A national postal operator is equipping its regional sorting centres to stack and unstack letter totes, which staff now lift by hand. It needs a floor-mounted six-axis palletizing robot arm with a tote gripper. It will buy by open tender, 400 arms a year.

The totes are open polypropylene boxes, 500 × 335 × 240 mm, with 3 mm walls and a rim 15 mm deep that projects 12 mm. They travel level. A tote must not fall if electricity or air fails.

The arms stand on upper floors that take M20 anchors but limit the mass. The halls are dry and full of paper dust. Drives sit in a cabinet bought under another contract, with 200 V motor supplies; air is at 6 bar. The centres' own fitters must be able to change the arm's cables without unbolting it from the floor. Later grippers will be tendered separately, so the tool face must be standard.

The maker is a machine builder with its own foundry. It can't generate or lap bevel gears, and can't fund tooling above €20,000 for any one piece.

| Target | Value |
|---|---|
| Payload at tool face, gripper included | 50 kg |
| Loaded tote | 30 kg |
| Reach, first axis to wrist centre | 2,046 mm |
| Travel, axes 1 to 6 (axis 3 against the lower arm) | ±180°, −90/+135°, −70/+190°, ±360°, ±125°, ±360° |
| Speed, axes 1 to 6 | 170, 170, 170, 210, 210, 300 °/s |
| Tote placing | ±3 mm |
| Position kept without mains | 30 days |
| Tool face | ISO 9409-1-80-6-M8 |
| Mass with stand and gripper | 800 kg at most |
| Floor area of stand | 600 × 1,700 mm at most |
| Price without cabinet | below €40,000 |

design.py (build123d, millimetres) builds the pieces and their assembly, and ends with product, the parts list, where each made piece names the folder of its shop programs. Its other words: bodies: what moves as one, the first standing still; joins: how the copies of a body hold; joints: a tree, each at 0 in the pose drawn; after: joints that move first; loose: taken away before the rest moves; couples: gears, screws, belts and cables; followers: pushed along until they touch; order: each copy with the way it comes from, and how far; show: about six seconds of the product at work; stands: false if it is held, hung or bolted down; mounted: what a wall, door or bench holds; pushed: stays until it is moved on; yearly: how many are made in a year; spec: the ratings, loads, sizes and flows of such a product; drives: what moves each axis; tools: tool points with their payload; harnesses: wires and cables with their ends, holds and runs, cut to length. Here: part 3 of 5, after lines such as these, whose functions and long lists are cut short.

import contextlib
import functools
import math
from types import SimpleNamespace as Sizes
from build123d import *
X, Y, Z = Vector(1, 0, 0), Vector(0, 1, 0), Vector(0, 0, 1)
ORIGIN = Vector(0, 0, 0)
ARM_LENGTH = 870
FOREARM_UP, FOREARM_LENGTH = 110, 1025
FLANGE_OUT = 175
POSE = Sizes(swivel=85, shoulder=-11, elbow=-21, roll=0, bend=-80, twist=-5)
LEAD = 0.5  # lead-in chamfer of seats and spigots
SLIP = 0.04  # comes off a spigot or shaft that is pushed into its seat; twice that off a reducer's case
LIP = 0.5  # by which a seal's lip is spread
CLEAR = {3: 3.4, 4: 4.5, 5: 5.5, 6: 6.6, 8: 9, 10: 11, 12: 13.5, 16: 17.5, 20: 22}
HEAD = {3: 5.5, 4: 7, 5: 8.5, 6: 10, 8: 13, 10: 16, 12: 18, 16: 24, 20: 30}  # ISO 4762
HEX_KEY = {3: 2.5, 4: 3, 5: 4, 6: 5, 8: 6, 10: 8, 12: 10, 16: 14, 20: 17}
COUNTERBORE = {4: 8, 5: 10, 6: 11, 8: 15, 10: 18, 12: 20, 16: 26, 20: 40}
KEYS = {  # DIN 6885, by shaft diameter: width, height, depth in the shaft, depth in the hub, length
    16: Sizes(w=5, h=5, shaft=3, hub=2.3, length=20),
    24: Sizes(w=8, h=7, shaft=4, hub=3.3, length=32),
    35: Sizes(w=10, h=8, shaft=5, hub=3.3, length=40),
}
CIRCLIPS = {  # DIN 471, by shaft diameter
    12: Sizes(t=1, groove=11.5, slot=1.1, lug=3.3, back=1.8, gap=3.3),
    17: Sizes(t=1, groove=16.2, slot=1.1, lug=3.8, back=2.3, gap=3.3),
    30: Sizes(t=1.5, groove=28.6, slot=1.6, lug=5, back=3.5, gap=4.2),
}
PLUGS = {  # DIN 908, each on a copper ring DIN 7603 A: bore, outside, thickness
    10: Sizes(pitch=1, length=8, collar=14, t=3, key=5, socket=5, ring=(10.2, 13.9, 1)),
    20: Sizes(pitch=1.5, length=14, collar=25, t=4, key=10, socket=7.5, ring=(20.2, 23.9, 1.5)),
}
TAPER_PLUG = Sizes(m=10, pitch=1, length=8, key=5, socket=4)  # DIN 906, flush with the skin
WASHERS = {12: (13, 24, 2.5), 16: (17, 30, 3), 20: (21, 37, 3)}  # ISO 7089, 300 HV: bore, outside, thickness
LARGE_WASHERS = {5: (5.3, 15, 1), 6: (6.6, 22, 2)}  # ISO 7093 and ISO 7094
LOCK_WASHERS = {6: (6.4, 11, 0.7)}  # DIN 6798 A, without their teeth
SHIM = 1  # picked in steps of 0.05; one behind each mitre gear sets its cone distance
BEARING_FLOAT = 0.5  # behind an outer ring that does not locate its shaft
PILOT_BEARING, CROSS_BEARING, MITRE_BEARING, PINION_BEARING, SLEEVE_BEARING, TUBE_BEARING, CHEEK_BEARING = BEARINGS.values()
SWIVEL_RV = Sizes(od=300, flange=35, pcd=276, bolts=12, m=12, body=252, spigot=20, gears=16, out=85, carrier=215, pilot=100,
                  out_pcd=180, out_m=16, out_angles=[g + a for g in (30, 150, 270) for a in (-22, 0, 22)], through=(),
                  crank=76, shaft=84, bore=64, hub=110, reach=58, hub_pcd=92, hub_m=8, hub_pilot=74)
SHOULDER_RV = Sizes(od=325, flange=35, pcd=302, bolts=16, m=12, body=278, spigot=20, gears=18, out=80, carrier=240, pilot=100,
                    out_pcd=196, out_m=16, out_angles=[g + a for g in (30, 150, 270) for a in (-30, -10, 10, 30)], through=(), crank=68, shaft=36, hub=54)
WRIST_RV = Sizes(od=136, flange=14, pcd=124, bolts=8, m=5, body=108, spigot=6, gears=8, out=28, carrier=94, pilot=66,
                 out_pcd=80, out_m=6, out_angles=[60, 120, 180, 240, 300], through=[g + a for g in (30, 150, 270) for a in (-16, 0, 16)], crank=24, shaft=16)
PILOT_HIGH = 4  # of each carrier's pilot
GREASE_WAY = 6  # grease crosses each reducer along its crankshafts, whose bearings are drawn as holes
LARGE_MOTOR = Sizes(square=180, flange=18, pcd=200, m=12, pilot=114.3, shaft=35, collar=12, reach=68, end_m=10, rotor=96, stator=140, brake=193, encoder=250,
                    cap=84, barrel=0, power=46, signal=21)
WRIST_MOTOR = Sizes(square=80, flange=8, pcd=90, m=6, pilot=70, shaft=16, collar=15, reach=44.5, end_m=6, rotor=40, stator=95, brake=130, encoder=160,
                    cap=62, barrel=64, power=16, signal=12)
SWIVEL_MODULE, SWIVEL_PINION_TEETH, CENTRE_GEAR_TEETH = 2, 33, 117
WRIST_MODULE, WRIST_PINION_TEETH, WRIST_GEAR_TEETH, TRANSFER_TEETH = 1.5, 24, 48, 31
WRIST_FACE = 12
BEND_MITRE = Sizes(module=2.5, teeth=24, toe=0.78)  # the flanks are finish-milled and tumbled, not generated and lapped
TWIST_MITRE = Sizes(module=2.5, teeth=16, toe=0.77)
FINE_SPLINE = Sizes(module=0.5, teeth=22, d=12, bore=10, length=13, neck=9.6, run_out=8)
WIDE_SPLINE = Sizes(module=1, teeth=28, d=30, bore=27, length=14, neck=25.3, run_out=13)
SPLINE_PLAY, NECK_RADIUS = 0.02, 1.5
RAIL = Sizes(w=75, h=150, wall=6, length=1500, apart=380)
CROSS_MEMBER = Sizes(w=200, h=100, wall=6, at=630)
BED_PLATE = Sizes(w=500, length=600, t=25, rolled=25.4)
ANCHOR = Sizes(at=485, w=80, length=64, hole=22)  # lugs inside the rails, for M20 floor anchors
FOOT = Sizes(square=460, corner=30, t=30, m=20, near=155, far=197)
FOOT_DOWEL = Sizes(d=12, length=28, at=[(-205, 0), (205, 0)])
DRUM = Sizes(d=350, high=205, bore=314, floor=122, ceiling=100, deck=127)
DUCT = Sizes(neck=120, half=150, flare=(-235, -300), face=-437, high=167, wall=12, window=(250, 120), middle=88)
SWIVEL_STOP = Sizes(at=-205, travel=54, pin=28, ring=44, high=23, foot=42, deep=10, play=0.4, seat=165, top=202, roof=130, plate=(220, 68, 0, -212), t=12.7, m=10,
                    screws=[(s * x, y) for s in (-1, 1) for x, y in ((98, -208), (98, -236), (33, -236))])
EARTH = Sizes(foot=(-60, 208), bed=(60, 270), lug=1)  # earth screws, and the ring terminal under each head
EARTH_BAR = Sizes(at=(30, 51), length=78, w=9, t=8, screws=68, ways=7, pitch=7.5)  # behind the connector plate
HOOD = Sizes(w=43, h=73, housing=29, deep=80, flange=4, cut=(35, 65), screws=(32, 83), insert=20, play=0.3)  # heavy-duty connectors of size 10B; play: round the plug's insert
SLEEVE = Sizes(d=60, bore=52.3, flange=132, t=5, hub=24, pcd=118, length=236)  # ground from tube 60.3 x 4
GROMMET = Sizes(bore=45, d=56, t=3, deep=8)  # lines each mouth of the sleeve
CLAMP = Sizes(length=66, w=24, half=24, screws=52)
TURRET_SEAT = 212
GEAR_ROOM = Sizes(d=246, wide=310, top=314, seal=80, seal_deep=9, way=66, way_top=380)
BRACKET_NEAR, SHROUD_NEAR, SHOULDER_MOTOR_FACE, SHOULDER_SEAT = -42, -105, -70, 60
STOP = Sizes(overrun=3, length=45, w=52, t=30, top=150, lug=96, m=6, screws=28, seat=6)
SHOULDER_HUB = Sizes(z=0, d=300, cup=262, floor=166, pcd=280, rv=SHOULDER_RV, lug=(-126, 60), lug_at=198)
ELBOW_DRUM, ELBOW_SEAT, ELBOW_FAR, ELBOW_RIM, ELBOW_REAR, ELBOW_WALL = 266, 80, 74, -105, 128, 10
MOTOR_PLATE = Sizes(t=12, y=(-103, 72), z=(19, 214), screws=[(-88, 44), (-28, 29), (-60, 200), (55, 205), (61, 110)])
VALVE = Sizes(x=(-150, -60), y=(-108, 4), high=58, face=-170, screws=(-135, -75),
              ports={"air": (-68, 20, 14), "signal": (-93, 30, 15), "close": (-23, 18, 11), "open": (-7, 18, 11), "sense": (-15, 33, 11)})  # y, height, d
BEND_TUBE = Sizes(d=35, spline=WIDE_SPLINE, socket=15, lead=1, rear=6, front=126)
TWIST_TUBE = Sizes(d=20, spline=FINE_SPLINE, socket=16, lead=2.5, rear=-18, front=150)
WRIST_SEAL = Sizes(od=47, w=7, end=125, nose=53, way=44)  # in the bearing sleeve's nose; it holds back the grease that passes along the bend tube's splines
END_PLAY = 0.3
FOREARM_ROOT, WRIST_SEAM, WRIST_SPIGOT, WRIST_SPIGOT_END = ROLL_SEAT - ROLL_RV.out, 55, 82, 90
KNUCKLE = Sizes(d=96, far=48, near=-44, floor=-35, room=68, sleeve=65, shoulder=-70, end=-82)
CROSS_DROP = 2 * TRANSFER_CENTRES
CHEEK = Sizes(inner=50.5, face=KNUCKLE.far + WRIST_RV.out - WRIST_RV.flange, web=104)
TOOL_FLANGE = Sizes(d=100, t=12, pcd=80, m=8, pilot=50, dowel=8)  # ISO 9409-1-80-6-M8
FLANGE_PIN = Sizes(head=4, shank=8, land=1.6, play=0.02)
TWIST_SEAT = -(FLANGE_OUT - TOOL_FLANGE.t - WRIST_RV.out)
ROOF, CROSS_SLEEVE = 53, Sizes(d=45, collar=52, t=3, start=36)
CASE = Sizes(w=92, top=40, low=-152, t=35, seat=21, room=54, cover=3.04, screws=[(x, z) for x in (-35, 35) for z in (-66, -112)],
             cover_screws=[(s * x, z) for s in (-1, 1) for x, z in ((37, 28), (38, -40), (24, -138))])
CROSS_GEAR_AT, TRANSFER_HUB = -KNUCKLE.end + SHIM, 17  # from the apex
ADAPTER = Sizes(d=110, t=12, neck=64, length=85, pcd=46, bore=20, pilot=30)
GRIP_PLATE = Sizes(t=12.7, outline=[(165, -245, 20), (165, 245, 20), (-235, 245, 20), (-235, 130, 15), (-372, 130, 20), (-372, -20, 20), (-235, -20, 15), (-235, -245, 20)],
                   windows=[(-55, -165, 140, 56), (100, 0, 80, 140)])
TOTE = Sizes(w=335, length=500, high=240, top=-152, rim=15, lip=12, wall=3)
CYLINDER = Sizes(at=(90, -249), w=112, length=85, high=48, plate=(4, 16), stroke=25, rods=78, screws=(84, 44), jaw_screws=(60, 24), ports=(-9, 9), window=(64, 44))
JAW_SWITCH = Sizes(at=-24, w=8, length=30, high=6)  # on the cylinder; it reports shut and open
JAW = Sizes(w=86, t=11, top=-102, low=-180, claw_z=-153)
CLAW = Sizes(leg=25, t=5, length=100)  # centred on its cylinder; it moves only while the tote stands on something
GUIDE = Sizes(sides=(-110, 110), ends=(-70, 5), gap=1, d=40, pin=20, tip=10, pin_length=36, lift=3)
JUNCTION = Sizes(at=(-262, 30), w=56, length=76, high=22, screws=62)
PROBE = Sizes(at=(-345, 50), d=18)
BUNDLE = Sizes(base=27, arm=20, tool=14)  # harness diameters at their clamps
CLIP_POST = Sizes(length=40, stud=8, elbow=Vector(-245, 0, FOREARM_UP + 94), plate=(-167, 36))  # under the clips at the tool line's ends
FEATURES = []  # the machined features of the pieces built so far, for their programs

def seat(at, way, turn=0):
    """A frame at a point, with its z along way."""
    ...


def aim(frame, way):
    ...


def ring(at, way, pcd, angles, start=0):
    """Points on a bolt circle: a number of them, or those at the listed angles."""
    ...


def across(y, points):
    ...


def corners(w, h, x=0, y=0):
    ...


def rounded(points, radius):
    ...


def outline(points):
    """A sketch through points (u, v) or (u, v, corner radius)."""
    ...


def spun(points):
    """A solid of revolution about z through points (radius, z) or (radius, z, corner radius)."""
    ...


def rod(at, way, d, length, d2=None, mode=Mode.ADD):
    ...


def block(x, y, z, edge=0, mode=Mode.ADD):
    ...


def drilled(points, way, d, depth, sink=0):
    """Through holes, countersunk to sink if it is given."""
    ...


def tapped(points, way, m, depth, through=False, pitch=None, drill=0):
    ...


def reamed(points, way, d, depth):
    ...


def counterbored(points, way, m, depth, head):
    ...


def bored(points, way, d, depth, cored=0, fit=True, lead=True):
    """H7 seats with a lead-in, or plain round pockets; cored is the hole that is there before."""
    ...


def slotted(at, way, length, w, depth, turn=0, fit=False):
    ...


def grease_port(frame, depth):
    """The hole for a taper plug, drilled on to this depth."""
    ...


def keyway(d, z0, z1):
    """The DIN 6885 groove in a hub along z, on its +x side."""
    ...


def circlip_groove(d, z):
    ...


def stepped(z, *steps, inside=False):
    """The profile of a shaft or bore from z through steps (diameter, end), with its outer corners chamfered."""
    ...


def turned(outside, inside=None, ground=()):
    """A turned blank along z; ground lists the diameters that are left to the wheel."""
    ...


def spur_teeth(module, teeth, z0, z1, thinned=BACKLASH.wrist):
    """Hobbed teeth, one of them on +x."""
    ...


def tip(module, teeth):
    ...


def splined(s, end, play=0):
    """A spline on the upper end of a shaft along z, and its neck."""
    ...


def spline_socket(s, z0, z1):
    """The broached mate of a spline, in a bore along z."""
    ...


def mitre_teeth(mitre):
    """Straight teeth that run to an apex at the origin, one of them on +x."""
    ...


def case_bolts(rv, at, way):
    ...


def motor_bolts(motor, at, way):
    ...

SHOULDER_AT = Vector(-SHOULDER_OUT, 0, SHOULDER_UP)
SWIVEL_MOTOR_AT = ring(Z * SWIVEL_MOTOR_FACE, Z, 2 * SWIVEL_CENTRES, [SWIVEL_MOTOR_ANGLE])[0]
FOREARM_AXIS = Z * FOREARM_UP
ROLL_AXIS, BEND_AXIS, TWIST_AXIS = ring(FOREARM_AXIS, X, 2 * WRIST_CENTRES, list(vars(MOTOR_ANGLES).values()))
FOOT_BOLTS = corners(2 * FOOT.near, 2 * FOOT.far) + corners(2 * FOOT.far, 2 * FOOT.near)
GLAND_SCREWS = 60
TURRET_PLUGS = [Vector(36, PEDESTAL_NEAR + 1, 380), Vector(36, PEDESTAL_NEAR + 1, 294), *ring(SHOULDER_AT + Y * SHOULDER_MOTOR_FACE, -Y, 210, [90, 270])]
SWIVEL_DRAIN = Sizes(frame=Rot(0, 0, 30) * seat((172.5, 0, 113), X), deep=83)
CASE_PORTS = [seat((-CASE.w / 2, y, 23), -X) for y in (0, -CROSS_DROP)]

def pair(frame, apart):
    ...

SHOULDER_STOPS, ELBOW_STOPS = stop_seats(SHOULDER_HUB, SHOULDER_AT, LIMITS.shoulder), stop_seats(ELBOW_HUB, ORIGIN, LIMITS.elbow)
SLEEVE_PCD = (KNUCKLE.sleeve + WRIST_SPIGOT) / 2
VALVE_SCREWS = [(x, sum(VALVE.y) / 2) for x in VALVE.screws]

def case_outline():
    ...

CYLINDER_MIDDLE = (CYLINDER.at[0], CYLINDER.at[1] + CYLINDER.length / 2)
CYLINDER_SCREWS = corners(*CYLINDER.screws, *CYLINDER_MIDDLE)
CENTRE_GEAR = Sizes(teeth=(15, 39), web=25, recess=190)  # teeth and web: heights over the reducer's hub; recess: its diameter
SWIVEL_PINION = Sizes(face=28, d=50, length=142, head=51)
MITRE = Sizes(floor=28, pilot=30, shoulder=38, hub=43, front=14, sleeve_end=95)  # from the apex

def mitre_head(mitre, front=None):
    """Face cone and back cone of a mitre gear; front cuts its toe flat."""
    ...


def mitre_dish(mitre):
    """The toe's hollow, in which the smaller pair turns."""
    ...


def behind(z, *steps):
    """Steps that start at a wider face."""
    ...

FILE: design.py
def make_bend_drive_bevel():
    head, back = mitre_head(BEND_MITRE)
    end = BEND_TUBE.front
    with BuildPart() as bevel:
        turned(head + behind(back, (34, MITRE.shoulder - SHIM), (SLEEVE_BEARING.d, end)),
               mitre_dish(BEND_MITRE) + stepped(MITRE.floor, (CROSS_BEARING.od, MITRE.pilot + CROSS_BEARING.w), (18, end - PILOT_BEARING.w), (PILOT_BEARING.od, end), inside=True),
               ground=[SLEEVE_BEARING.d, CROSS_BEARING.od, PILOT_BEARING.od])
        circlip_groove(SLEEVE_BEARING.d, MITRE.sleeve_end)
        splined(WIDE_SPLINE, end, SPLINE_PLAY)
        mitre_teeth(BEND_MITRE)
    return bevel.part


def make_bend_bevel():
    head, back = mitre_head(BEND_MITRE)
    with BuildPart() as bevel:
        turned(head + behind(back, (30, MITRE.hub)), mitre_dish(BEND_MITRE) + stepped(MITRE.floor, (FINE_SPLINE.bore, MITRE.hub), inside=True))
        spline_socket(FINE_SPLINE, MITRE.floor, MITRE.hub)
        mitre_teeth(BEND_MITRE)
    return bevel.part


def make_twist_drive_bevel():
    head, back = mitre_head(TWIST_MITRE, MITRE.front)
    end = TWIST_TUBE.front
    with BuildPart() as bevel:
        turned(head + behind(back, (14.8, MITRE.pilot - SHIM), (PILOT_BEARING.d, end)), ground=[PILOT_BEARING.d])
        circlip_groove(PILOT_BEARING.d, BEND_TUBE.front)
        splined(FINE_SPLINE, end, SPLINE_PLAY)
        mitre_teeth(TWIST_MITRE)
    return bevel.part


def make_cross_shaft():
    head, back = mitre_head(TWIST_MITRE, MITRE.front)
    end = CROSS_GEAR_AT + FINE_SPLINE.run_out + FINE_SPLINE.length
    with BuildPart() as shaft:
        turned(head + behind(back, (15.5, CROSS_SLEEVE.start - SHIM), (CROSS_BEARING.d, end)), ground=[CROSS_BEARING.d])
        circlip_groove(CROSS_BEARING.d, CROSS_GEAR_AT + TRANSFER_HUB)
        splined(FINE_SPLINE, end)
        mitre_teeth(TWIST_MITRE)
    return shaft.part


TWIST_BEVEL_BACK = -TWIST_SEAT - CROSS_DROP - WRIST_RV.spigot - WRIST_RV.gears - 3


def make_twist_bevel():
    head, back = mitre_head(TWIST_MITRE, MITRE.front)
    with BuildPart() as bevel:
        turned(head + behind(back, (30, TWIST_BEVEL_BACK)), stepped(MITRE.front, (FINE_SPLINE.bore, TWIST_BEVEL_BACK), inside=True))
        spline_socket(FINE_SPLINE, MITRE.front, TWIST_BEVEL_BACK)
        mitre_teeth(TWIST_MITRE)
    return bevel.part


def make_transfer_gear():
    with BuildPart() as gear:
        turned(stepped(0, (tip(WRIST_MODULE, TRANSFER_TEETH), WRIST_FACE), (24, TRANSFER_HUB)), stepped(0, (FINE_SPLINE.bore, TRANSFER_HUB), inside=True))
        spline_socket(FINE_SPLINE, 0, TRANSFER_HUB)
        spur_teeth(WRIST_MODULE, TRANSFER_TEETH, 0, WRIST_FACE)
    return gear.part


IDLER = Sizes(face=14, foot=7)


def make_idler_gear():
    b = CROSS_BEARING
    with BuildPart() as gear:
        turned(stepped(0, (tip(WRIST_MODULE, TRANSFER_TEETH), IDLER.face)), stepped(0, (b.od, b.w), (21, IDLER.face - b.w), (b.od, IDLER.face), inside=True), ground=[b.od])
        spur_teeth(WRIST_MODULE, TRANSFER_TEETH, 0, IDLER.face)
    return gear.part


def make_idler_pin():
    with BuildPart() as pin:
        turned(stepped(-IDLER.foot, (CROSS_BEARING.d, IDLER.face), (15.5, IDLER.face + 2.5)))
        tapped(Z * -IDLER.foot, -Z, 5, 12)
    return pin.part


def make_stop_pin():
    s = SWIVEL_STOP
    with BuildPart() as pin:
        turned(stepped(-s.deep, (s.foot, -s.play), (s.pin, s.top - s.seat)))
    return pin.part


def make_bearing_sleeve():
    b, end, s = SLEEVE_BEARING, MITRE.sleeve_end, WRIST_SEAL
    with BuildPart() as sleeve:
        turned(stepped(MITRE.shoulder, (KNUCKLE.sleeve - SLIP, WRIST_SPIGOT_END), (WRIST_SPIGOT - 1, end), (s.nose, s.end)),
               stepped(MITRE.shoulder, (b.od, MITRE.shoulder + b.w), (39, end - b.w), (b.od, end), (s.way, s.end - s.w), (s.od, s.end), inside=True))
        drilled(ring(Z * end, Z, SLEEVE_PCD, 6), Z, CLEAR[4], end - WRIST_SPIGOT_END)
    return sleeve.part


def make_cross_sleeve():
    b, s, end = CROSS_BEARING, CROSS_SLEEVE, -KNUCKLE.end
    with BuildPart() as sleeve:
        turned(stepped(s.start, (s.d - SLIP, -KNUCKLE.shoulder), (s.collar, s.t - KNUCKLE.shoulder), (s.d - SLIP, end)),
               stepped(s.start, (MITRE_BEARING.od, s.start + MITRE_BEARING.w), (20, end - b.w), (b.od, end), inside=True))
    return sleeve.part


def contoured(points, t):
    """A plate that is milled all round."""
    extrude(outline(points).face(), t, dir=Z)
    FEATURES.append(Sizes(kind="contour", points=[Z * t], way=Z, outline=points, t=t))


def make_gear_case():
    """The wrist's near cheek; z = 0 lies on the wrist body."""
    floor, low = KNUCKLE.shoulder - KNUCKLE.end, Y * -CROSS_DROP
    with BuildPart() as case:
        contoured(case_outline(), CASE.t)
        slotted(low / 2 + Z * CASE.t, Z, CROSS_DROP + CASE.room, CASE.room, CASE.t - floor, turn=90)
        bored(low / 2 + Z * floor, Z, CROSS_BEARING.d, IDLER.foot - 1)
        drilled(low / 2, -Z, CLEAR[5], floor - IDLER.foot + 1)
        counterbored([(*p, CASE.t) for p in CASE.screws], Z, 6, CASE.t, CASE.t - CASE.seat)
        tapped([(*p, CASE.t) for p in CASE.cover_screws], Z, 4, 10)
        bored(ORIGIN, -Z, 61, floor + 1, fit=False)
        bored(ORIGIN, -Z, CHEEK_BEARING.od, CHEEK_BEARING.w + BEARING_FLOAT, cored=61)
        bored(low, -Z, CROSS_SLEEVE.collar + 1, CROSS_SLEEVE.t, fit=False)
        bored(low + Z * CROSS_SLEEVE.t, -Z, CROSS_SLEEVE.d, floor - CROSS_SLEEVE.t + 1)
        for port in CASE_PORTS:
            grease_port(port, 21)
    return case.part


def make_motor_plate():
    """x and y are the elbow's y and z; z = 0 lies on the housing."""
    p, motor = MOTOR_PLATE, WRIST_MOTOR
    axes = [Vector(a.Y, a.Z, p.t) for a in (ROLL_AXIS, BEND_AXIS, TWIST_AXIS)]
    with BuildPart() as plate:
        contoured(rounded([(p.y[0], p.z[0]), (p.y[1], p.z[0]), (p.y[1], p.z[1]), (p.y[0], p.z[1])], 8), p.t)
        bored(axes, Z, 42, p.t + 1, fit=False)
        bored(axes, Z, motor.pilot, 3.5, cored=42)
        tapped([b for a in axes for b in motor_bolts(motor, a, Z)], Z, motor.m, p.t, through=True)
        counterbored([(*s, p.t) for s in p.screws], Z, 6, p.t, 6.5)
        bored(Y * FOREARM_UP, -Z, 18, PILOT_BEARING.w + 2, fit=False)
        bored(Y * FOREARM_UP, -Z, PILOT_BEARING.od, PILOT_BEARING.w + END_PLAY, cored=18)
    return plate.part


BEND_COVER = Sizes(flange=6, d=114, high=28, room=19)


def make_bend_cover():
    c = BEND_COVER
    with BuildPart() as cover:
        turned(stepped(0, (WRIST_RV.od, c.flange), (c.d, c.high - 5))[:-2] + [(c.d / 2, c.high - 6), (c.d / 2 - 10, c.high)])
        bored(ORIGIN, -Z, WRIST_RV.body, c.room)
        drilled(case_bolts(WRIST_RV, ORIGIN, Z), -Z, CLEAR[WRIST_RV.m], c.flange)
        tapped(Z * c.room, -Z, 10, c.high - c.room, through=True, pitch=1)
    return cover.part


def make_tool_flange():
    f, rv = TOOL_FLANGE, WRIST_RV
    with BuildPart() as flange:
        turned(stepped(0, (f.d, f.t)), stepped(0, (rv.pilot, PILOT_HIGH + 0.5), (f.pilot, f.t), inside=True))
        counterbored(ring(Z * f.t, Z, rv.out_pcd, rv.out_angles), Z, rv.out_m, f.t, 6.5)
        tapped(ring(Z * f.t, Z, f.pcd, 6, start=30), Z, f.m, f.t, through=True)
        reamed((f.pcd / 2, 0, f.t), Z, f.dowel, f.t)
    return flange.part


def make_gripper_adapter():
    a, f = ADAPTER, TOOL_FLANGE
    with BuildPart() as adapter:
        turned(stepped(-5, (f.pilot - SLIP, 0), (a.d, a.t), (a.neck, a.length), (a.pilot, a.length + 4)), stepped(-5, (a.bore, a.length + 4), inside=True))
        drilled(ring(ORIGIN, Z, f.pcd, 6, start=30), -Z, CLEAR[f.m], a.t)
        reamed((f.pcd / 2, 0, 0), -Z, f.dowel, a.t)
        tapped(ring(Z * a.length, Z, a.pcd, 6), Z, 8, 16)
    return adapter.part


CLAW_SCREWS = [CYLINDER.at[0] + x for x in (-30, 0, 30)]
CYLINDER_AXIS = -ADAPTER.length - GRIP_PLATE.t - CYLINDER.high / 2
JAW_FACE = CYLINDER.at[1] - CYLINDER.plate[1]
JAW_SCREWS = corners(*CYLINDER.jaw_screws, CYLINDER.at[0], CYLINDER_AXIS)


def make_jaw_bracket():
    with BuildPart() as jaw:
        contoured(rounded(corners(JAW.w, JAW.top - JAW.low, CYLINDER.at[0], (JAW.top + JAW.low) / 2), 8), JAW.t)
        drilled([(*p, JAW.t) for p in JAW_SCREWS], Z, CLEAR[6], JAW.t)
        drilled([(x, JAW.claw_z, JAW.t) for x in CLAW_SCREWS], Z, CLEAR[5], JAW.t)
    return jaw.part


def make_claw():
    """Angle bar along x: one leg stands on the jaw bracket, the other reaches under the tote's rim."""
    with BuildPart() as claw:
        with BuildSketch(Plane.YZ):
            Rectangle(CLAW.leg, CLAW.t, align=Align.MIN)
            Rectangle(CLAW.t, CLAW.leg, align=Align.MIN)
        extrude(amount=CLAW.length / 2, both=True)
        tapped([(x - CYLINDER.at[0], 0, JAW.claw_z - (TOTE.top - TOTE.rim - CLAW.t)) for x in CLAW_SCREWS], -Y, 5, CLAW.t, through=True)
    return claw.part


GUIDE_SHOULDER = -TOTE.top - GUIDE.lift - ADAPTER.length - GRIP_PLATE.t


def make_tote_guide():
    g, end = GUIDE, GUIDE_SHOULDER + GUIDE.pin_length
    with BuildPart() as guide:
        turned(stepped(0, (g.d, GUIDE_SHOULDER), (g.pin, end))[:-2] + [(g.pin / 2, end - 16), (g.tip / 2, end)])
        tapped(ORIGIN, -Z, 8, 22)
    return guide.part


# ================================================================ bought parts, drawn to their outside sizes
def holes(points, way, d, depth):
    """Plain holes that start at the points and run along way."""
    with Locations(*[seat(Vector(p), way) for p in points]):
        Cylinder(d / 2, depth, align=(Align.CENTER, Align.CENTER, Align.MIN), mode=Mode.SUBTRACT)


def hex_prism(z, flats, length, mode=Mode.ADD):
    with BuildSketch(Plane.XY.offset(z), mode=Mode.PRIVATE) as sketch:
        RegularPolygon(flats / 2, 6, major_radius=False)
    extrude(sketch.sketch, length, mode=mode)


def shank(m, length):
    point = min(0.12 * m, 0.6)
    return [(0, -length), (m / 2 - point, -length), (m / 2, point - length)]


@functools.cache
def make_cap_screw(m, length):
    with BuildPart() as screw:
        add(spun([*shank(m, length), (m / 2, 0), (HEAD[m] / 2, 0), (HEAD[m] / 2, 0.9 * m), (HEAD[m] / 2 - 0.09 * m, m), (0, m)]))
        hex_prism(0.45 * m, HEX_KEY[m], m, Mode.SUBTRACT)
    return screw.part


def make_washer(bore, d, t):
    with BuildPart() as washer:
        rod(ORIGIN, Z, d, t)
        Hole(bore / 2)
    return washer.part


def make_dowel(d, length):
    with BuildPart() as dowel:
        rod(ORIGIN, Z, d, length)
        chamfer(dowel.edges().filter_by(GeomType.CIRCLE), d / 10)
    return dowel.part


def make_diamond_pin():
    """Its head stands on z = 0 and bears on four lands that look along x and y."""
    p, d = FLANGE_PIN, TOOL_FLANGE.dowel
    r = (d - p.play) / 2
    point = math.sqrt(r ** 2 - (p.land / 2) ** 2) + p.land / 2
    with BuildPart() as pin:
        add(spun([(0, 0), (r - d / 10, 0), (r, d / 10), (r, p.head), (0, p.head)]))
        with BuildSketch():
            RegularPolygon(point, 4)
        extrude(amount=p.head, mode=Mode.INTERSECT)
        with Locations(Z * p.head):
            add(make_dowel(d, p.shank))
    return pin.part


def make_key(d):
    with BuildPart() as key:
        with BuildSketch():
            SlotOverall(KEYS[d].length, KEYS[d].w)
        extrude(amount=KEYS[d].h)
    return key.part


def key_place(d, z):
    return seat((d / 2 - KEYS[d].shaft, 0, z), X, 90)


def make_circlip(d):
    clip = CIRCLIPS[d]
    inner = clip.groove / 2
    with BuildPart() as circlip:
        with BuildSketch():
            with Locations((0, 0.2 * clip.back)):
                Circle(inner + 0.8 * clip.back)
            Rectangle(3 * clip.gap, inner + clip.lug, align=(Align.CENTER, Align.MAX))
            Circle(inner + clip.lug - 0.1, mode=Mode.INTERSECT)
            Circle(inner, mode=Mode.SUBTRACT)
            Rectangle(clip.gap, 2 * d, align=(Align.CENTER, Align.MAX), mode=Mode.SUBTRACT)
            with Locations(*[(s * clip.gap, -math.sqrt((inner + clip.lug / 2) ** 2 - clip.gap**2)) for s in (-1, 1)]):
                Circle(0.85, mode=Mode.SUBTRACT)
        extrude(amount=clip.t)
    return circlip.part


def make_inner_ring(b):
    with BuildPart() as race:
        add(make_washer(b.d, b.ring, b.w))
        chamfer(race.edges().filter_by(GeomType.CIRCLE).group_by(SortBy.RADIUS)[0], 0.3)
        with Locations((0, 0, b.w / 2)):
            Torus(b.ring / 2 + b.w / 8, b.w / 4 + 0.03, mode=Mode.SUBTRACT)
    return race.part


def make_outer_ring(b):
    """With its balls and seals."""
    with BuildPart() as race:
        add(make_washer(b.ring + 0.1, b.od, b.w))
        chamfer(race.edges().filter_by(GeomType.CIRCLE).group_by(SortBy.RADIUS)[-1], 0.3)
        holes([Z * -0.7, Z * (b.w - 0.3)], Z, b.od - (b.ring - b.d), 1)
        with Locations((0, 0, b.w / 2)):
            Torus(b.ring / 2 + b.w / 8, b.w / 4)
    return race.part


def make_shaft_seal(d, od, w):
    r, h = d / 2, (od - d) / 2
    case = [(0.93, 0), (1, 0.1), (1, 0.9), (0.93, 1), (0.76, 1), (0.72, 0.95), (0.72, 0.28)]
    lip = [(0.3, 0.28), (0.25, 0.42), (0.3, 0.56), (0.36, 0.8), (0.3, 0.95), (0.23, 0.95), (0, 0.72), (0.205, 0.28), (0.22, 0)]
    with BuildPart() as seal:
        add(spun([(r + a * h, b * w) for a, b in case] + [(r + a * w, b * w) for a, b in lip]))
    return seal.part


def o_ring_size(rv):
    """Bore and cord of the O-ring on a reducer's spigot."""
    return (rv.body - 5, 3) if rv.spigot > 10 else (rv.body - 2.5, 1.5)


def make_o_ring(rv):
    bore, cord = o_ring_size(rv)
    with BuildPart() as seal:
        Torus((bore + cord) / 2, cord / 2)
    return seal.part


def make_reducer_case(rv):
    r, bore, top = rv.body / 2 - SLIP, rv.carrier / 2 + 0.05, rv.out - 3
    floor, cord = o_ring_size(rv)
    groove = [-rv.spigot / 2 + s * cord * 2 / 3 for s in (-1, 1)]
    with BuildPart() as case:
        add(spun([(bore, -rv.spigot), (r - LEAD, -rv.spigot), (r, LEAD - rv.spigot), (r, groove[0]), (floor / 2, groove[0]), (floor / 2, groove[1]), (r, groove[1]), (r, 0),
                  (rv.od / 2, 0), (rv.od / 2, rv.flange - 1), (rv.od / 2 - 1, rv.flange), (r, rv.flange), (r, top - 1), (r - 1, top), (bore + 4, top), (bore + 4, top - 5), (bore, top - 5),
                  (bore, rv.flange + 0.05), (bore + 3, rv.flange + 0.05), (bore + 3, 1.95), (bore, 1.95)]))
        holes(case_bolts(rv, ORIGIN, Z), Z, CLEAR[rv.m], rv.flange)
    return case.part


def make_reducer_seal(rv):
    section = [(4.05, 0), (4.05, 5), (0.6, 5), (-LIP, 1.5), (0.6, 0)]
    with BuildPart() as seal:
        add(spun([(rv.carrier / 2 + r, rv.out - 8 + z) for r, z in section]))
    return seal.part


def make_reducer_carrier(rv, sealed=False):
    """The carrier on its main bearings, with the spur gears of its three crankshafts. A sealed one has no way to its face but a grease outlet in the middle."""
    r, bore, pilot = rv.carrier / 2, rv.shaft / 2 + 0.05, (rv.pilot - SLIP) / 2
    with BuildPart() as carrier:
        add(spun([(bore, -rv.spigot), (r, -rv.spigot), (r, 2), (r + 3, 2), (r + 3, rv.flange), (r, rv.flange), (r, rv.out - LEAD), (r - LEAD, rv.out), (pilot, rv.out),
                  (pilot, rv.out + PILOT_HIGH - LEAD), (pilot - LEAD, rv.out + PILOT_HIGH), (bore, rv.out + PILOT_HIGH), (bore, 6.05), (bore + 2, 6.05), (bore + 2, -0.05), (bore, -0.05)]))
        for at in ring(Z * -rv.spigot, Z, 2 * rv.crank, 3, start=90):
            rod(at, -Z, rv.crank / 2, 2)
            rod(at - Z * 2, -Z, 2 * rv.crank - rv.shaft - 0.6, rv.gears)
        top, cranks = rv.out + PILOT_HIGH, ring(Z * (rv.out - 6), Z, 2 * rv.crank, 3, start=90)
        holes(cranks, -Z, GREASE_WAY, rv.out + rv.spigot + rv.gears)
        if rv.out_angles:
            holes(ring(Z * rv.out, Z, rv.out_pcd, rv.out_angles), -Z, rv.out_m, 2 * rv.out_m)
        if sealed:
            rod(Z * top, -Z, rv.shaft + 1, PILOT_HIGH + 6)
            holes([Z * (rv.out - 6)], -Z, 2 * rv.crank + GREASE_WAY + 2, 2)
            holes([Z * top], -Z, TAPER_PLUG.m, PILOT_HIGH + 6)
            holes([(TOOL_FLANGE.pcd / 2, 0, rv.out)], -Z, TOOL_FLANGE.dowel, FLANGE_PIN.shank)
        else:
            holes(cranks, Z, rv.crank * 0.6, PILOT_HIGH + 6)
            if rv.through:
                holes(ring(Z * rv.out, Z, rv.out_pcd, rv.through), -Z, CLEAR[rv.out_m], rv.out + rv.spigot)
    return carrier.part


def input_journal(rv, top):
    """The part of a reducer's input that runs in the carrier."""
    r = rv.shaft / 2
    return [(r, 0), (r + 2, 0), (r + 2, 6), (r, 6), (r, top)]


def make_hollow_input(rv):
    under = -rv.spigot - rv.gears - 4
    with BuildPart() as sleeve:
        add(spun([(rv.bore / 2, 4 - rv.reach), (rv.hub_pilot / 2, 4 - rv.reach), (rv.hub_pilot / 2, LEAD - rv.reach), (rv.hub_pilot / 2 + LEAD, -rv.reach), (rv.hub / 2, -rv.reach),
                  (rv.hub / 2, under), (rv.shaft / 2, under), *input_journal(rv, rv.out), (rv.bore / 2, rv.out)]))
        holes(ring(Z * -rv.reach, Z, rv.hub_pcd, 6), Z, rv.hub_m, 2 * rv.hub_m)
    return sleeve.part


INPUT_SCREW = 70


def input_screw_seat(motor, face):
    return face + motor.reach + INPUT_SCREW - 2 * motor.end_m

def make_input_gear(rv, motor, face):
    """The reducer's input gear, bored for the shaft of a motor whose flange lies at z = face."""
    start, end, head = face + motor.collar, face + motor.reach + 2, input_screw_seat(motor, face)
    with BuildPart() as gear:
        add(spun([(0, start), (rv.hub / 2, start), (rv.hub / 2, end + 8), (rv.shaft / 2, end + 14), *input_journal(rv, 10), (0, 10)]))
        holes([Z * start], Z, motor.shaft, end - start)
        holes([Z * head], Z, COUNTERBORE[motor.end_m], 30)
        Hole(CLEAR[motor.end_m] / 2)
        keyway(motor.shaft, start, end)
    return gear.part


BEND_STUB = (CHEEK.face + WRIST_RV.flange - MITRE.hub - SHIM, CHEEK.face + WRIST_RV.flange - MITRE.floor - END_PLAY)
TWIST_STUB = (TWIST_SEAT + CROSS_DROP + TWIST_BEVEL_BACK + SHIM, TWIST_SEAT + CROSS_DROP + MITRE.front + END_PLAY)


def make_input_shaft(stub):
    """A wrist reducer's input, with a splined stub for its bevel from one z to the other."""
    rv, (root, end) = WRIST_RV, stub
    low, top, way = min(-rv.spigot - rv.gears - 2, root), max(20, root), Z * math.copysign(1, end - root)
    with BuildPart() as shaft:
        add(spun([(0, low), (rv.shaft / 2, low), *input_journal(rv, top), (0, top)]))
        rod(Z * root, way, FINE_SPLINE.d, abs(end - root))
        spur_teeth(FINE_SPLINE.module, FINE_SPLINE.teeth, *sorted((root + way.Z * SHIM / 2, end)), 0)
        holes([Z * end], -way, 5, 12)
    return shaft.part


def motor_section(motor):
    """A square whose corners are cut back for the flange's screws."""
    a, b = motor.square / 2 - 1, motor.pcd / 2 * math.sqrt(0.5) - HEAD[motor.m] / 2 - 1.5
    quarter = [(a, b - 6, 2), (b + 6, b - 1, 0), (b - 1, b + 6, 0), (b - 6, a, 2)]
    return outline([(*tuple(Vector(u, v).rotate(Axis.Z, turn))[:2], r) for turn in (0, 90, 180, 270) for u, v, r in quarter]).face()


def motor_sockets(motor):
    """Mouth and direction of the power socket and of the encoder's."""
    if motor is LARGE_MOTOR:  # the power socket is angled along the motor's side
        return [(Vector(-25, -motor.square / 2 - 24, motor.stator + 4), X), (Vector(motor.cap / 2 + 10, 0, (motor.brake + motor.encoder) / 2), X)]
    return [(Vector(0, -(motor.barrel or motor.square) / 2 - 10, (motor.stator + motor.brake) / 2), -Y), (Vector(0, -motor.cap / 2 - 10, (motor.brake + motor.encoder) / 2), -Y)]


def make_motor_stator(motor):
    with BuildPart() as stator:
        with BuildSketch():
            RectangleRounded(motor.square, motor.square, motor.square / 10)
        extrude(amount=motor.flange)
        extrude(motor_section(motor), motor.stator, dir=Z)
        add(spun([(0, -3), (motor.pilot / 2 - LEAD, -3), ((motor.pilot - SLIP) / 2, LEAD - 3), ((motor.pilot - SLIP) / 2, 0), (0, 0)]))
        holes(motor_bolts(motor, ORIGIN, Z), Z, CLEAR[motor.m], motor.flange)
        holes([Z * (motor.flange + 8)], Z, motor.rotor + 2, motor.stator - motor.flange - 20)
        Hole((motor.shaft + 4) / 2 + 0.04)
    return stator.part


def make_motor_brake(motor):
    """The end bell with its spring-applied brake and the power socket."""
    with BuildPart() as brake:
        if motor.barrel:
            rod(Z * motor.stator, Z, motor.barrel, motor.brake - motor.stator)
        else:
            extrude(Pos(0, 0, motor.stator) * motor_section(motor), motor.brake - motor.stator, dir=Z)
            add(spun([(0, motor.stator), (motor.square * 0.7, motor.stator), (motor.square * 0.44, motor.brake), (0, motor.brake)]), mode=Mode.INTERSECT)
        for (at, out), d in zip(motor_sockets(motor), (motor.power, motor.signal)):
            if out.X and at.Z < motor.brake:
                rod(at, -out, d, 50)
                block((at.X - 35, at.X - 5), (at.Y, -motor.square / 2 + 12), (at.Z - 3, at.Z + 18), edge=3)
            elif at.Z < motor.brake:
                rod(at, -out, d, 14)
        holes([Z * (motor.stator + 10)], Z, motor.rotor + 2, 10)
        holes([ORIGIN], Z, motor.shaft + 5, motor.brake)
    return brake.part


def make_motor_encoder(motor):
    at, out = motor_sockets(motor)[1]
    with BuildPart() as encoder:
        add(spun([(0, motor.brake), (motor.cap / 2, motor.brake), (motor.cap / 2 - 1, motor.encoder, 5), (0, motor.encoder)]))
        if at.Z > motor.brake:
            rod(at, -out, motor.signal, 14)
        holes([Z * motor.brake], Z, motor.cap - 16, 16)
    return encoder.part


def make_motor_rotor(motor):
    """Keyed shaft, magnets, brake disc and code disc."""
    with BuildPart() as rotor:
        add(spun([*stepped(-motor.reach, (motor.shaft - SLIP, -motor.collar), (motor.shaft + 4, motor.brake + 10)), (0, motor.brake + 10), (0, -motor.reach)]))
        rod(Z * (motor.flange + 8.1), Z, motor.rotor, motor.stator - motor.flange - 20.2)
        rod(Z * (motor.stator + 11), Z, motor.rotor, 8)
        rod(Z * (motor.brake + 6), Z, motor.cap - 22, 2)
        add(key_place(motor.shaft, -(motor.collar + motor.reach) / 2) * make_key(motor.shaft))
        holes([Z * -motor.reach], Z, motor.end_m, 2.4 * motor.end_m)
    return rotor.part


def make_plug(m):
    p = PLUGS[m]
    neck, relief = m / 2 - 0.8 * p.pitch, -1.5 * p.pitch
    with BuildPart() as plug:
        add(spun([*shank(m, p.length), (m / 2, relief), (neck, relief), (neck, 0), (p.collar / 2, 0), (p.collar / 2, p.t - LEAD), (p.collar / 2 - LEAD, p.t), (0, p.t)]))
        hex_prism(p.t - p.socket, p.key, p.socket, Mode.SUBTRACT)
    return plug.part


def make_taper_plug():
    p = TAPER_PLUG
    with BuildPart() as plug:
        add(spun([*shank(p.m, p.length), (p.m / 2, -LEAD), (p.m / 2 - LEAD, 0), (0, 0)]))
        hex_prism(-p.socket, p.key, p.socket, Mode.SUBTRACT)
    return plug.part


def make_stop_pad():
    with BuildPart() as pad:
        Box(STOP.w, STOP.length, STOP.t, align=(Align.CENTER, Align.CENTER, Align.MIN))
        fillet(pad.edges().filter_by(lambda e: e.center().Z > 1), 2)
        holes(pair(Pos(), STOP.screws), Z, CLEAR[STOP.m], STOP.t)
        holes(pair(Pos(0, 0, STOP.seat), STOP.screws), Z, COUNTERBORE[STOP.m], STOP.t)
    return pad.part


def make_earth_bar():
    b = EARTH_BAR
    with BuildPart() as bar:
        Box(b.length, b.w, b.t, align=(Align.CENTER, Align.CENTER, Align.MIN))
        holes(pair(Pos(), b.screws), Z, CLEAR[4], b.t)
        for k in range(b.ways):
            x = (k - (b.ways - 1) / 2) * b.pitch
            holes([(x, 0, 1)], Z, 4.5, b.t)
            rod((x, -b.w / 2, b.t / 2), -Y, 6, 3)
    return bar.part


def make_standoff(m, length, stud):
    with BuildPart() as post:
        hex_prism(0, HEAD[m], length)
        add(spun([*shank(m, stud), (m / 2, 0), (0, 0)]))
        holes([Z * length], -Z, m, 2.5 * m)
    return post.part


GLAND = Sizes(flange=8, high=24)


def make_harness_gland():
    with BuildPart() as gland:
        with BuildSketch():
            SlotOverall(GLAND_SCREWS + 18, 46)
        extrude(amount=GLAND.flange)
        rod(ORIGIN, Z, 44, GLAND.high, 40)
        Hole(BUNDLE.arm / 2)
        fillet(gland.edges().filter_by(GeomType.CIRCLE).group_by(SortBy.RADIUS)[0], 4)
        holes(ring(ORIGIN, Z, GLAND_SCREWS, 2), Z, CLEAR[5], GLAND.flange)
    return gland.part


def make_harness_grommet():
    r, g = SLEEVE.bore / 2, GROMMET
    with BuildPart() as grommet:
        barbs = [point for z in (-g.deep, -g.deep / 2) for point in ((r, z), (r + 0.6, z + 2.5), (r, z + 2.5))]
        add(spun([(g.bore / 2, -g.deep, 2), *barbs, (r, 0), (g.d / 2, 0), (g.d / 2, g.t, 2), (g.bore / 2, g.t, 3)]))
    return grommet.part


def make_harness_clamp(d):
    """Its two halves, drawn shut on the bundle by the screws that pass through both."""
    with BuildPart() as clamp:
        for z in (0, CLAMP.half):
            block((-CLAMP.length / 2, CLAMP.length / 2), (-CLAMP.w / 2, CLAMP.w / 2), (z, z + CLAMP.half), edge=1)
        holes([(0, -CLAMP.w / 2, CLAMP.half)], Y, d, CLAMP.w)
        holes(pair(Pos(), CLAMP.screws), Z, CLEAR[6], 2 * CLAMP.half)
    return clamp.part


CLIP_AXIS = Vector(0, -15, 9.6)


def make_p_clip():
    with BuildPart() as clip:
        rod(CLIP_AXIS - X * 7, X, BUNDLE.tool + 5, 14)
        block((-6, 6), (CLIP_AXIS.Y, 6), (0, 1.6))
        holes([CLIP_AXIS - X * 7], X, BUNDLE.tool, 14)
        Hole(5.3 / 2)
    return clip.part


def insert_block(margin, z, mode=Mode.ADD):
    block(*[(-size / 2 - margin, size / 2 + margin) for size in HOOD.cut], z, mode=mode)


def make_connector_housing():
    with BuildPart() as housing:
        with BuildSketch():
            RectangleRounded(HOOD.w, HOOD.screws[1] + 10, 5)
        extrude(amount=HOOD.flange)
        block((-HOOD.w / 2, HOOD.w / 2), (-HOOD.h / 2, HOOD.h / 2), (0, HOOD.housing))
        insert_block(2, (0, 3), Mode.SUBTRACT)
        insert_block(-0.4, (0, HOOD.housing), Mode.SUBTRACT)
        holes(corners(*HOOD.screws), Z, CLEAR[4], HOOD.flange)
    return housing.part


def make_connector_insert():
    with BuildPart() as insert:
        insert_block(-0.4, (-HOOD.insert, 16))
        insert_block(2, (0, 3))
    return insert.part


HOOD_OUTLET = Vector(0, -HOOD.h / 2 - 26, HOOD.deep - 22)


def make_connector_hood():
    h, z = HOOD.h / 2, HOOD.housing
    with BuildPart() as hood:
        extrude((Plane.YZ * outline([(-h, z), (h, z), (h, HOOD.deep, 16), (-h, HOOD.deep, 4)])).face(), HOOD.w / 2, both=True)
        chamfer(hood.faces().filter_by(Axis.X).edges().filter_by(lambda e: e.center().Z > z + 1), 2)
        rod(HOOD_OUTLET, Y, 30, 28, 35)
        insert_block(-0.4 - HOOD.play, (16, z))
        for s in (-1, 1):  # the locking clips
            block((-HOOD.w / 2 + 3, HOOD.w / 2 - 3), (s * h, s * (h + 3)), (z - 12, z + 8))
            block((-HOOD.w / 2 + 3, HOOD.w / 2 - 3), (s * h, s * (h + 14)), (z + 5, z + 8))
    return hood.part


def make_air_bulkhead():
    with BuildPart() as union:
        rod(Z * -20, Z, 16, 20)
        hex_prism(0, 19, 5)
        rod(ORIGIN, Z, 14, 18)
        Hole(2.5)
    return union.part


def make_signal_bulkhead():
    with BuildPart() as socket:
        rod(Z * -14, Z, 16, 14)
        hex_prism(0, 19, 4)
        rod(ORIGIN, Z, 14, 12)
    return socket.part


def make_valve():
    """In the elbow's x and y, standing on z = 0."""
    with BuildPart() as valve:
        block(VALVE.x, VALVE.y, (0, 42), edge=2)
        block((VALVE.x[0] + 8, VALVE.x[1] + 40), (VALVE.y[0] + 28, VALVE.y[1] - 28), (38, VALVE.high), edge=2)
        for y, z, d in VALVE.ports.values():
            rod((VALVE.face, y, z), X, d, VALVE.x[0] - VALVE.face + 1)
        holes([(*p, 0) for p in VALVE_SCREWS], Z, 5, 10)
    return valve.part


CYLINDER_PORTS = [Vector(CYLINDER_MIDDLE[0] + x, CYLINDER_MIDDLE[1] + 16, -ADAPTER.length + 9) for x in CYLINDER.ports]
CYLINDER_RODS = [(CYLINDER.at[0] + x, CYLINDER.at[1] - CYLINDER.plate[0], CYLINDER_AXIS - 4) for x in (-CYLINDER.rods / 2, 0, CYLINDER.rods / 2)]
SWITCH_AT = Vector(CYLINDER_MIDDLE[0] + JAW_SWITCH.at, CYLINDER_MIDDLE[1], CYLINDER_AXIS + CYLINDER.high / 2)


def make_cylinder_body():
    """The near cylinder, in the gripper's frame, with its elbow fittings. A spring locks it when shut, and only air on the opening port frees it."""
    (x, y), c = CYLINDER.at, CYLINDER
    with BuildPart() as body:
        block((x - c.w / 2, x + c.w / 2), (y, y + c.length), (CYLINDER_AXIS - c.high / 2, CYLINDER_AXIS + c.high / 2), edge=2)
        holes(CYLINDER_RODS, Y, 16.08, c.length - 6)
        holes([(*p, CYLINDER_AXIS + c.high / 2) for p in CYLINDER_SCREWS], -Z, 8, 16)
        holes([SWITCH_AT], -Z, 3, 6)
        rod((x + c.w / 2, y + c.length - 20, CYLINDER_AXIS), X, 26, 14)  # the end lock
        for at in CYLINDER_PORTS:
            rod(at + Vector(0, -20, 7), -Z, 13, 30)
            rod(at, -Y, 11, 20)
    return body.part


def make_jaw_switch():
    s = JAW_SWITCH
    with BuildPart() as switch:
        block((-s.w / 2, s.w / 2), (-s.length / 2, s.length / 2), (0, s.high), edge=0.5)
        Hole(CLEAR[3] / 2)
    return switch.part


def make_cylinder_slide():
    (x, y), c = CYLINDER.at, CYLINDER
    with BuildPart() as slide:
        block((x - c.w / 2 + 2, x + c.w / 2 - 2), (y - c.plate[1], y - c.plate[0]), (CYLINDER_AXIS - c.high / 2 + 2, CYLINDER_AXIS + c.high / 2 - 2), edge=1)
        for at in CYLINDER_RODS:
            rod(at, Y, 16, c.length - 6)
        holes(across(JAW_FACE, JAW_SCREWS), Y, 6, 10)
    return slide.part


JUNCTION_INLETS = {"close": Vector(14, -16, 34), "open": Vector(14, -2, 34), "sense": Vector(0, -9, 30)}
JUNCTION_OUTLETS = [Vector(JUNCTION.w / 2 + 12, y, 9) for y in (-27, -12, 12, 27)]
JUNCTION_SOCKETS = [(Vector(-18, 14, 30), Z), *[(Vector(x, s * (JUNCTION.length / 2 + 8), 13), Y * s) for x, s in ((-18, 1), (18, -1), (18, 1))]]


def make_junction_block():
    j = JUNCTION
    with BuildPart() as junction:
        block((-j.w / 2, j.w / 2), (-j.length / 2, j.length / 2), (0, j.high), edge=2)
        for at, out in [*[(p, Z) for p in JUNCTION_INLETS.values()], *[(p, X) for p in JUNCTION_OUTLETS], *JUNCTION_SOCKETS]:
            rod(at, -out, 11, 14)
        holes([(0, s * j.screws / 2, 0) for s in (-1, 1)], Z, CLEAR[5], j.high)
    return junction.part


def make_stack_sensor():
    with BuildPart() as sensor:
        rod(Z * -40, Z, PROBE.d, 46)
        hex_prism(0, 24, 4)
        rod(ORIGIN, Z, 10, 14)
    return sensor.part


def make_tote_sensor():
    with BuildPart() as sensor:
        block((-8, 24), (-22, 22), (0, 13), edge=1.5)
        holes([(0, s * 15, 0) for s in (-1, 1)], Z, CLEAR[3], 13)
    return sensor.part


def make_tote():
    t = TOTE
    w, length = t.w - 2 * t.lip, t.length - 2 * t.lip
    with BuildPart() as tote:
        with BuildSketch():
            RectangleRounded(w, length, 10)
        extrude(amount=-t.high)
        for z, deep in ((0, t.rim), (-62, 4), (14 - t.high, 4)):  # rim and two bands
            with BuildSketch(Plane.XY.offset(z)):
                RectangleRounded(t.w, t.length, 16)
            extrude(amount=-deep)
        with BuildSketch(Plane.XY.offset(-62)):  # ribs beside the corners
            with Locations(*[(s * x, 0) for s in (-1, 1) for x in (112, 140)]):
                Rectangle(4, t.length - 2)
            with Locations(*[(0, s * y) for s in (-1, 1) for y in (70, 190, 220)]):
                Rectangle(t.w - 2, 4)
        extrude(amount=76 - t.high)
        with BuildSketch():
            RectangleRounded(w - 2 * t.wall, length - 2 * t.wall, 7)
        extrude(amount=t.wall - t.high, mode=Mode.SUBTRACT)
    return tote.part


# ================================================================ the links' frames
TURRET = Pos(0, 0, RAIL.h + BED_PLATE.t)
BASE = TURRET * Rot(0, 0, 90 - POSE.swivel)
ARM = TURRET * Pos(SHOULDER_AT) * Rot(0, -POSE.shoulder, 0)
ELBOW = ARM * Pos(0, 0, ARM_LENGTH) * Rot(0, POSE.elbow, 0)
FOREARM = ELBOW * Pos(FOREARM_ROOT, 0, FOREARM_UP)
FORK = ELBOW * Pos(-FOREARM_LENGTH, 0, FOREARM_UP)
WRIST = FORK * Rot(0, 90 + POSE.bend, 0)
HAND = WRIST * Pos(0, 0, -FLANGE_OUT) * Rot(0, 0, -POSE.twist)
PANEL_AT = BASE * seat((0, DUCT.face, DUCT.middle), -Y)
FLIP = Rot(180, 0, 0)

# ================================================================ fitting: each call places copies, gives them to a body and is a step of the assembly
PLACES, BODIES, JOINS, STEPS = {}, {"frame": []}, [], [[]]


def up(z):
    return Pos(0, 0, z)


def xyz(vector):
    return [round(v, 6) + 0 for v in vector]


def place(name, body, *frames):
    first = len(PLACES.setdefault(name, [])) + 1
    PLACES[name] += frames
    copies = [f"{name}-{first + k}" for k in range(len(frames))]
    BODIES.setdefault(body, []).extend(copies)
    return copies


def put(copies, frame, *moves):
    """The moves lead from the place outward, in the frame's axes."""
    moves = [aim(frame, move) for move in moves]
    way = {"from": xyz(moves[0].normalized()), "travel": round(moves[0].length)} if len(moves) == 1 else {"path": [xyz(move) for move in moves]}
    STEPS[-1].append({"put": copies, **(way if STEPS[-1] else {})})
    return copies


def fit(name, body, frames, *moves):
    frames = frames if isinstance(frames, list) else [frames]
    return put(place(name, body, *frames), frames[0], *(moves or [Z * 60]))


@contextlib.contextmanager
def group(name, frame, *moves):
    """What is built on a bench and then fitted as one."""
    STEPS.append([])
    yield
    steps = STEPS.pop()
    STEPS[-1].append({"group": name, "steps": steps})
    put(["@" + name], frame, *moves)


def pattern(frame, points, way=Z):
    return [frame * seat(Vector(p), way) for p in points]


def screws(m, length, body, frame, points=(ORIGIN,), way=Z, clear=30):
    # Class 12.9, set with thread locker; faces that close a grease room get liquid gasket. Neither is listed
    return fit(f"Screw M{m}x{length}", body, pattern(frame, points, way), Z * (length + clear))


def end_screw(m, length, body, frame):
    """A large washer and a screw that keep a hub on its shaft."""
    fit(f"Large washer M{m}", body, frame, Z * 30)
    screws(m, length, body, frame * up(LARGE_WASHERS[m][2]))


def earth_point(m, length, frame):
    """A toothed washer that bites through the finish, and a screw over the ring terminal; gives the washer and the terminal's seat."""
    (washer,), lug = fit(f"Lock washer M{m}", "frame", frame, Z * 30), frame * up(LOCK_WASHERS[m][2])
    screws(m, length, "frame", lug * up(EARTH.lug))
    return washer, f"ring M{m}", lug, ORIGIN


def bearing(size, frame, inner, outer, move, shaft=None):
    """inner and outer are the rings' bodies; shaft is the copy on which the inner ring sits tight."""
    rings = put(place(f"Bearing {size} inner ring", inner, frame) + place(f"Bearing {size} outer ring", outer, frame), frame, move)
    if shaft:
        JOINS.append([rings[0], shaft, "press"])


def reducer(name, rv, case, carrier, drive, input_name=None, carrier_name=None):
    """case, carrier and drive are each a body and a frame."""
    put(place(f"{name} reducer case", *case) + place(f"{name} reducer seal", *case) + place(f"{carrier_name or name} reducer carrier", *carrier)
        + place(f"{input_name or name} reducer input", *drive), case[1], Z)
    fit(f"{name} O-ring", case[0], case[1] * up(-rv.spigot / 2), Z * -100)


def motor(name, body, frame, rotor, shaft, travel=150):
    parts = [copy for part in ("stator", "brake", "encoder") for copy in place(f"{name} motor {part}", body, frame)]
    put(parts + place(f"{name} motor rotor", rotor, shaft), frame, Z * travel)


def gland(body, frame, screw=16):
    fit("Harness gland", body, frame)
    screws(5, screw, body, frame, ring(Z * GLAND.flange, Z, GLAND_SCREWS, 2))


def stop_pads(body, frame, seats):
    for at in seats:
        fit("Stop pad", body, frame * at)
        screws(STOP.m, 20, body, frame * at, pair(up(STOP.seat), STOP.screws))


def taper_plugs(body, frame, ports):
    for port in ports:
        fit("Taper plug", body, frame * port, Z * 15)


def clamp(name, body, frame, screw=60):
    fit(name, body, frame)
    screws(6, screw, body, frame, pair(up(2 * CLAMP.half), CLAMP.screws))


def clip(body, frame, post=False):
    """A P-clip, on a post if the line runs above its seat; gives the copy and its frame."""
    if post:
        fit("Clip post", body, frame)
        frame = frame * up(CLIP_POST.length)
    (copy,) = fit("P-clip", body, frame)
    screws(5, 10, body, frame * up(1.6))
    return copy, frame


def hub_screws(hub, length):
    """Hardened washers spread the heads' load on the aluminium."""
    m, bolts = hub.rv.out_m, ring((0, hub.floor - 2, hub.z), Y, hub.rv.out_pcd, hub.rv.out_angles)
    fit(f"Washer M{m}", "lower arm", pattern(ARM, bolts, Y), Z * 130)
    screws(m, length, "lower arm", ARM * Pos(Y * WASHERS[m][2]), bolts, Y, 120)


def plugs(m, body, frames, clear=30):
    fit(f"Sealing ring M{m}", body, frames, Z * clear)
    fit(f"Plug M{m}", body, [frame * up(PLUGS[m].ring[2]) for frame in frames], Z * clear)


def along_elbow(x):
    """A frame on the forearm's axis, with z toward the wrist."""
    return ELBOW * seat(FOREARM_AXIS + X * x, -X)


def meshed(at, way, teeth, mate, mate_teeth):
    """The frame of a spur or mitre gear whose teeth lie in the gaps of its mate."""
    axis, apart = aim(mate, Z), at - mate.position
    run, own = axis.cross(apart + way), way.cross(axis - apart)
    lead = mate_teeth * math.degrees(math.atan2(-run.dot(aim(mate, X)), run.dot(aim(mate, Y))))
    return Plane(at, x_dir=own.cross(way), z_dir=way).location * Rot(0, 0, math.copysign(1, run.dot(own)) * (180 - lead % 360) / teeth)


# ---------------------------------------------------------------- bed
rails = fit("Bed rail", "frame", [BASE * Pos(s * (RAIL.apart + RAIL.w) / 2, 0, -BED_PLATE.t - RAIL.h / 2) * Rot(0, 0, 90) for s in (-1, 1)])
welded = fit("Bed cross member", "frame", [BASE * Pos(0, s * CROSS_MEMBER.at, -BED_PLATE.t - CROSS_MEMBER.h / 2) for s in (-1, 1)], Z * 150)
welded = welded + fit("Bed plate", "frame", BASE * up(-BED_PLATE.t) * Rot(0, 0, 90))
lugs = fit("Anchor lug", "frame", [BASE * Pos(s * (RAIL.apart - ANCHOR.length) / 2, end * ANCHOR.at, -BED_PLATE.t - RAIL.h) for s in (-1, 1) for end in (-1, 1)], Z * 200)
JOINS += [[piece, rail, "weld"] for piece in welded for rail in rails] + [[lug, rails[k // 2], "weld"] for k, lug in enumerate(lugs)]

# ---------------------------------------------------------------- axis 1: swivel
swivel_seat = seat(Z * TURRET_SEAT, -Z)
centre_gear = up(TURRET_SEAT + SWIVEL_RV.reach)
stop_pin = BASE * Pos(0, SWIVEL_STOP.at, SWIVEL_STOP.seat)
dowels = fit("Foot dowel", "frame", pattern(BASE * up(-FOOT_DOWEL.length / 2), FOOT_DOWEL.at))
with group("column", BASE, Z * 100):
    fit("Turret", "turret", TURRET)
    fit("Sleeve seal", "turret", TURRET * seat(Z * (GEAR_ROOM.top + GEAR_ROOM.seal_deep), -Z), Z * 150)
    with group("swivel reducer", TURRET, Z * -140):
        reducer("Swivel", SWIVEL_RV, ("turret", TURRET * swivel_seat), ("frame", BASE * swivel_seat), ("swivel input", TURRET * swivel_seat))
        fit("Centre gear", "swivel input", TURRET * centre_gear)
        screws(SWIVEL_RV.hub_m, 40, "swivel input", TURRET * centre_gear, ring(Z * CENTRE_GEAR.web, Z, SWIVEL_RV.hub_pcd, 6))
    screws(SWIVEL_RV.m, 55, "turret", TURRET * swivel_seat, case_bolts(SWIVEL_RV, Z * SWIVEL_RV.flange, Z))
    with group("base", BASE, Z * -120):
        fit("Base", "frame", BASE)
        fit("Stop pin", "stop pin", stop_pin)
        fit("Stop plate", "frame", BASE * up(SWIVEL_STOP.seat))
        screws(SWIVEL_STOP.m, 30, "frame", BASE * up(SWIVEL_STOP.seat + SWIVEL_STOP.t), SWIVEL_STOP.screws)
        JOINS.append([*fit("Stop ring", "stop pin", stop_pin * up(SWIVEL_STOP.top - SWIVEL_STOP.seat - SWIVEL_STOP.high)), "Stop pin-1", "glue"])
        taper_plugs("frame", BASE, [SWIVEL_DRAIN.frame])
    screws(SWIVEL_RV.out_m, 50, "frame", BASE, ring(Z * (DRUM.ceiling + 6), -Z, SWIVEL_RV.out_pcd, SWIVEL_RV.out_angles), -Z, 120)
    with group("cable sleeve", BASE, Z * -350):
        fit("Cable sleeve", "frame", BASE * up(DRUM.ceiling - SLEEVE.t))
        fit("Sleeve flange", "frame", BASE * up(DRUM.ceiling - SLEEVE.t), Z * -40)
        for z, way in ((0, -Z), (SLEEVE.length, Z)):
            JOINS.append([*fit("Harness grommet", "frame", BASE * seat(Z * (DRUM.ceiling - SLEEVE.t + z), way), Z * 30), "Cable sleeve-1", "press"])
    screws(5, 16, "frame", BASE, ring(Z * (DRUM.ceiling - SLEEVE.t), Z, SLEEVE.pcd, 4), -Z, 110)
for s in (-1, 1):
    bolts = [(x, y) for x, y in FOOT_BOLTS if x * s > 0]
    fit("Washer M20", "frame", pattern(BASE * up(FOOT.t), bolts), Z * 70, X * s * 200)
    fit("Screw M20x55", "frame", pattern(BASE * up(FOOT.t + WASHERS[FOOT.m][2]), bolts), Z * 70, X * s * 200)

swivel_pinion = TURRET * meshed(SWIVEL_MOTOR_AT - Z * (SWIVEL_PINION.length + LARGE_MOTOR.collar), Z, SWIVEL_PINION_TEETH, centre_gear, CENTRE_GEAR_TEETH)
MOTORS = {"swivel": TURRET * seat(SWIVEL_MOTOR_AT, Z, 90)}
with group("swivel motor", TURRET, Z * 300):
    motor("Large", "turret", MOTORS["swivel"], "swivel rotor", swivel_pinion * up(SWIVEL_PINION.length + LARGE_MOTOR.collar))
    fit("Swivel pinion", "swivel rotor", swivel_pinion, Z * -80)
    screws(LARGE_MOTOR.end_m, 55, "swivel rotor", swivel_pinion * up(SWIVEL_PINION.head) * FLIP, clear=60)
screws(LARGE_MOTOR.m, 35, "turret", MOTORS["swivel"], motor_bolts(LARGE_MOTOR, Z * LARGE_MOTOR.flange, Z), clear=260)

# ---------------------------------------------------------------- axis 2: shoulder
shoulder_seat = TURRET * seat(SHOULDER_AT + Y * SHOULDER_SEAT, Y)
MOTORS["shoulder"] = TURRET * seat(SHOULDER_AT + Y * SHOULDER_MOTOR_FACE, -Y)
with group("shoulder reducer", shoulder_seat, Z * 260):
    reducer("Shoulder", SHOULDER_RV, ("turret", shoulder_seat), ("lower arm", ARM * seat(Y * SHOULDER_SEAT, Y)), ("shoulder rotor", shoulder_seat))
screws(SHOULDER_RV.m, 55, "turret", shoulder_seat, case_bolts(SHOULDER_RV, Z * SHOULDER_RV.flange, Z), clear=60)
motor("Large", "turret", MOTORS["shoulder"], "shoulder rotor", MOTORS["shoulder"], 260)
screws(LARGE_MOTOR.m, 35, "turret", MOTORS["shoulder"], motor_bolts(LARGE_MOTOR, Z * LARGE_MOTOR.flange, Z), clear=260)
screws(LARGE_MOTOR.end_m, INPUT_SCREW, "shoulder rotor", shoulder_seat * up(input_screw_seat(LARGE_MOTOR, SHOULDER_MOTOR_FACE - SHOULDER_SEAT)), clear=110)
stop_pads("turret", TURRET, SHOULDER_STOPS)
fit("Lower arm", "lower arm", ARM, Y * 80)
hub_screws(SHOULDER_HUB, 50)
plugs(10, "turret", pattern(TURRET, TURRET_PLUGS, -Y))

# ---------------------------------------------------------------- axis 3: elbow, with the motors of the wrist
elbow_seat, motor_plate = ELBOW * seat(Y * ELBOW_SEAT, Y), ELBOW * seat(X * ELBOW_REAR, X)
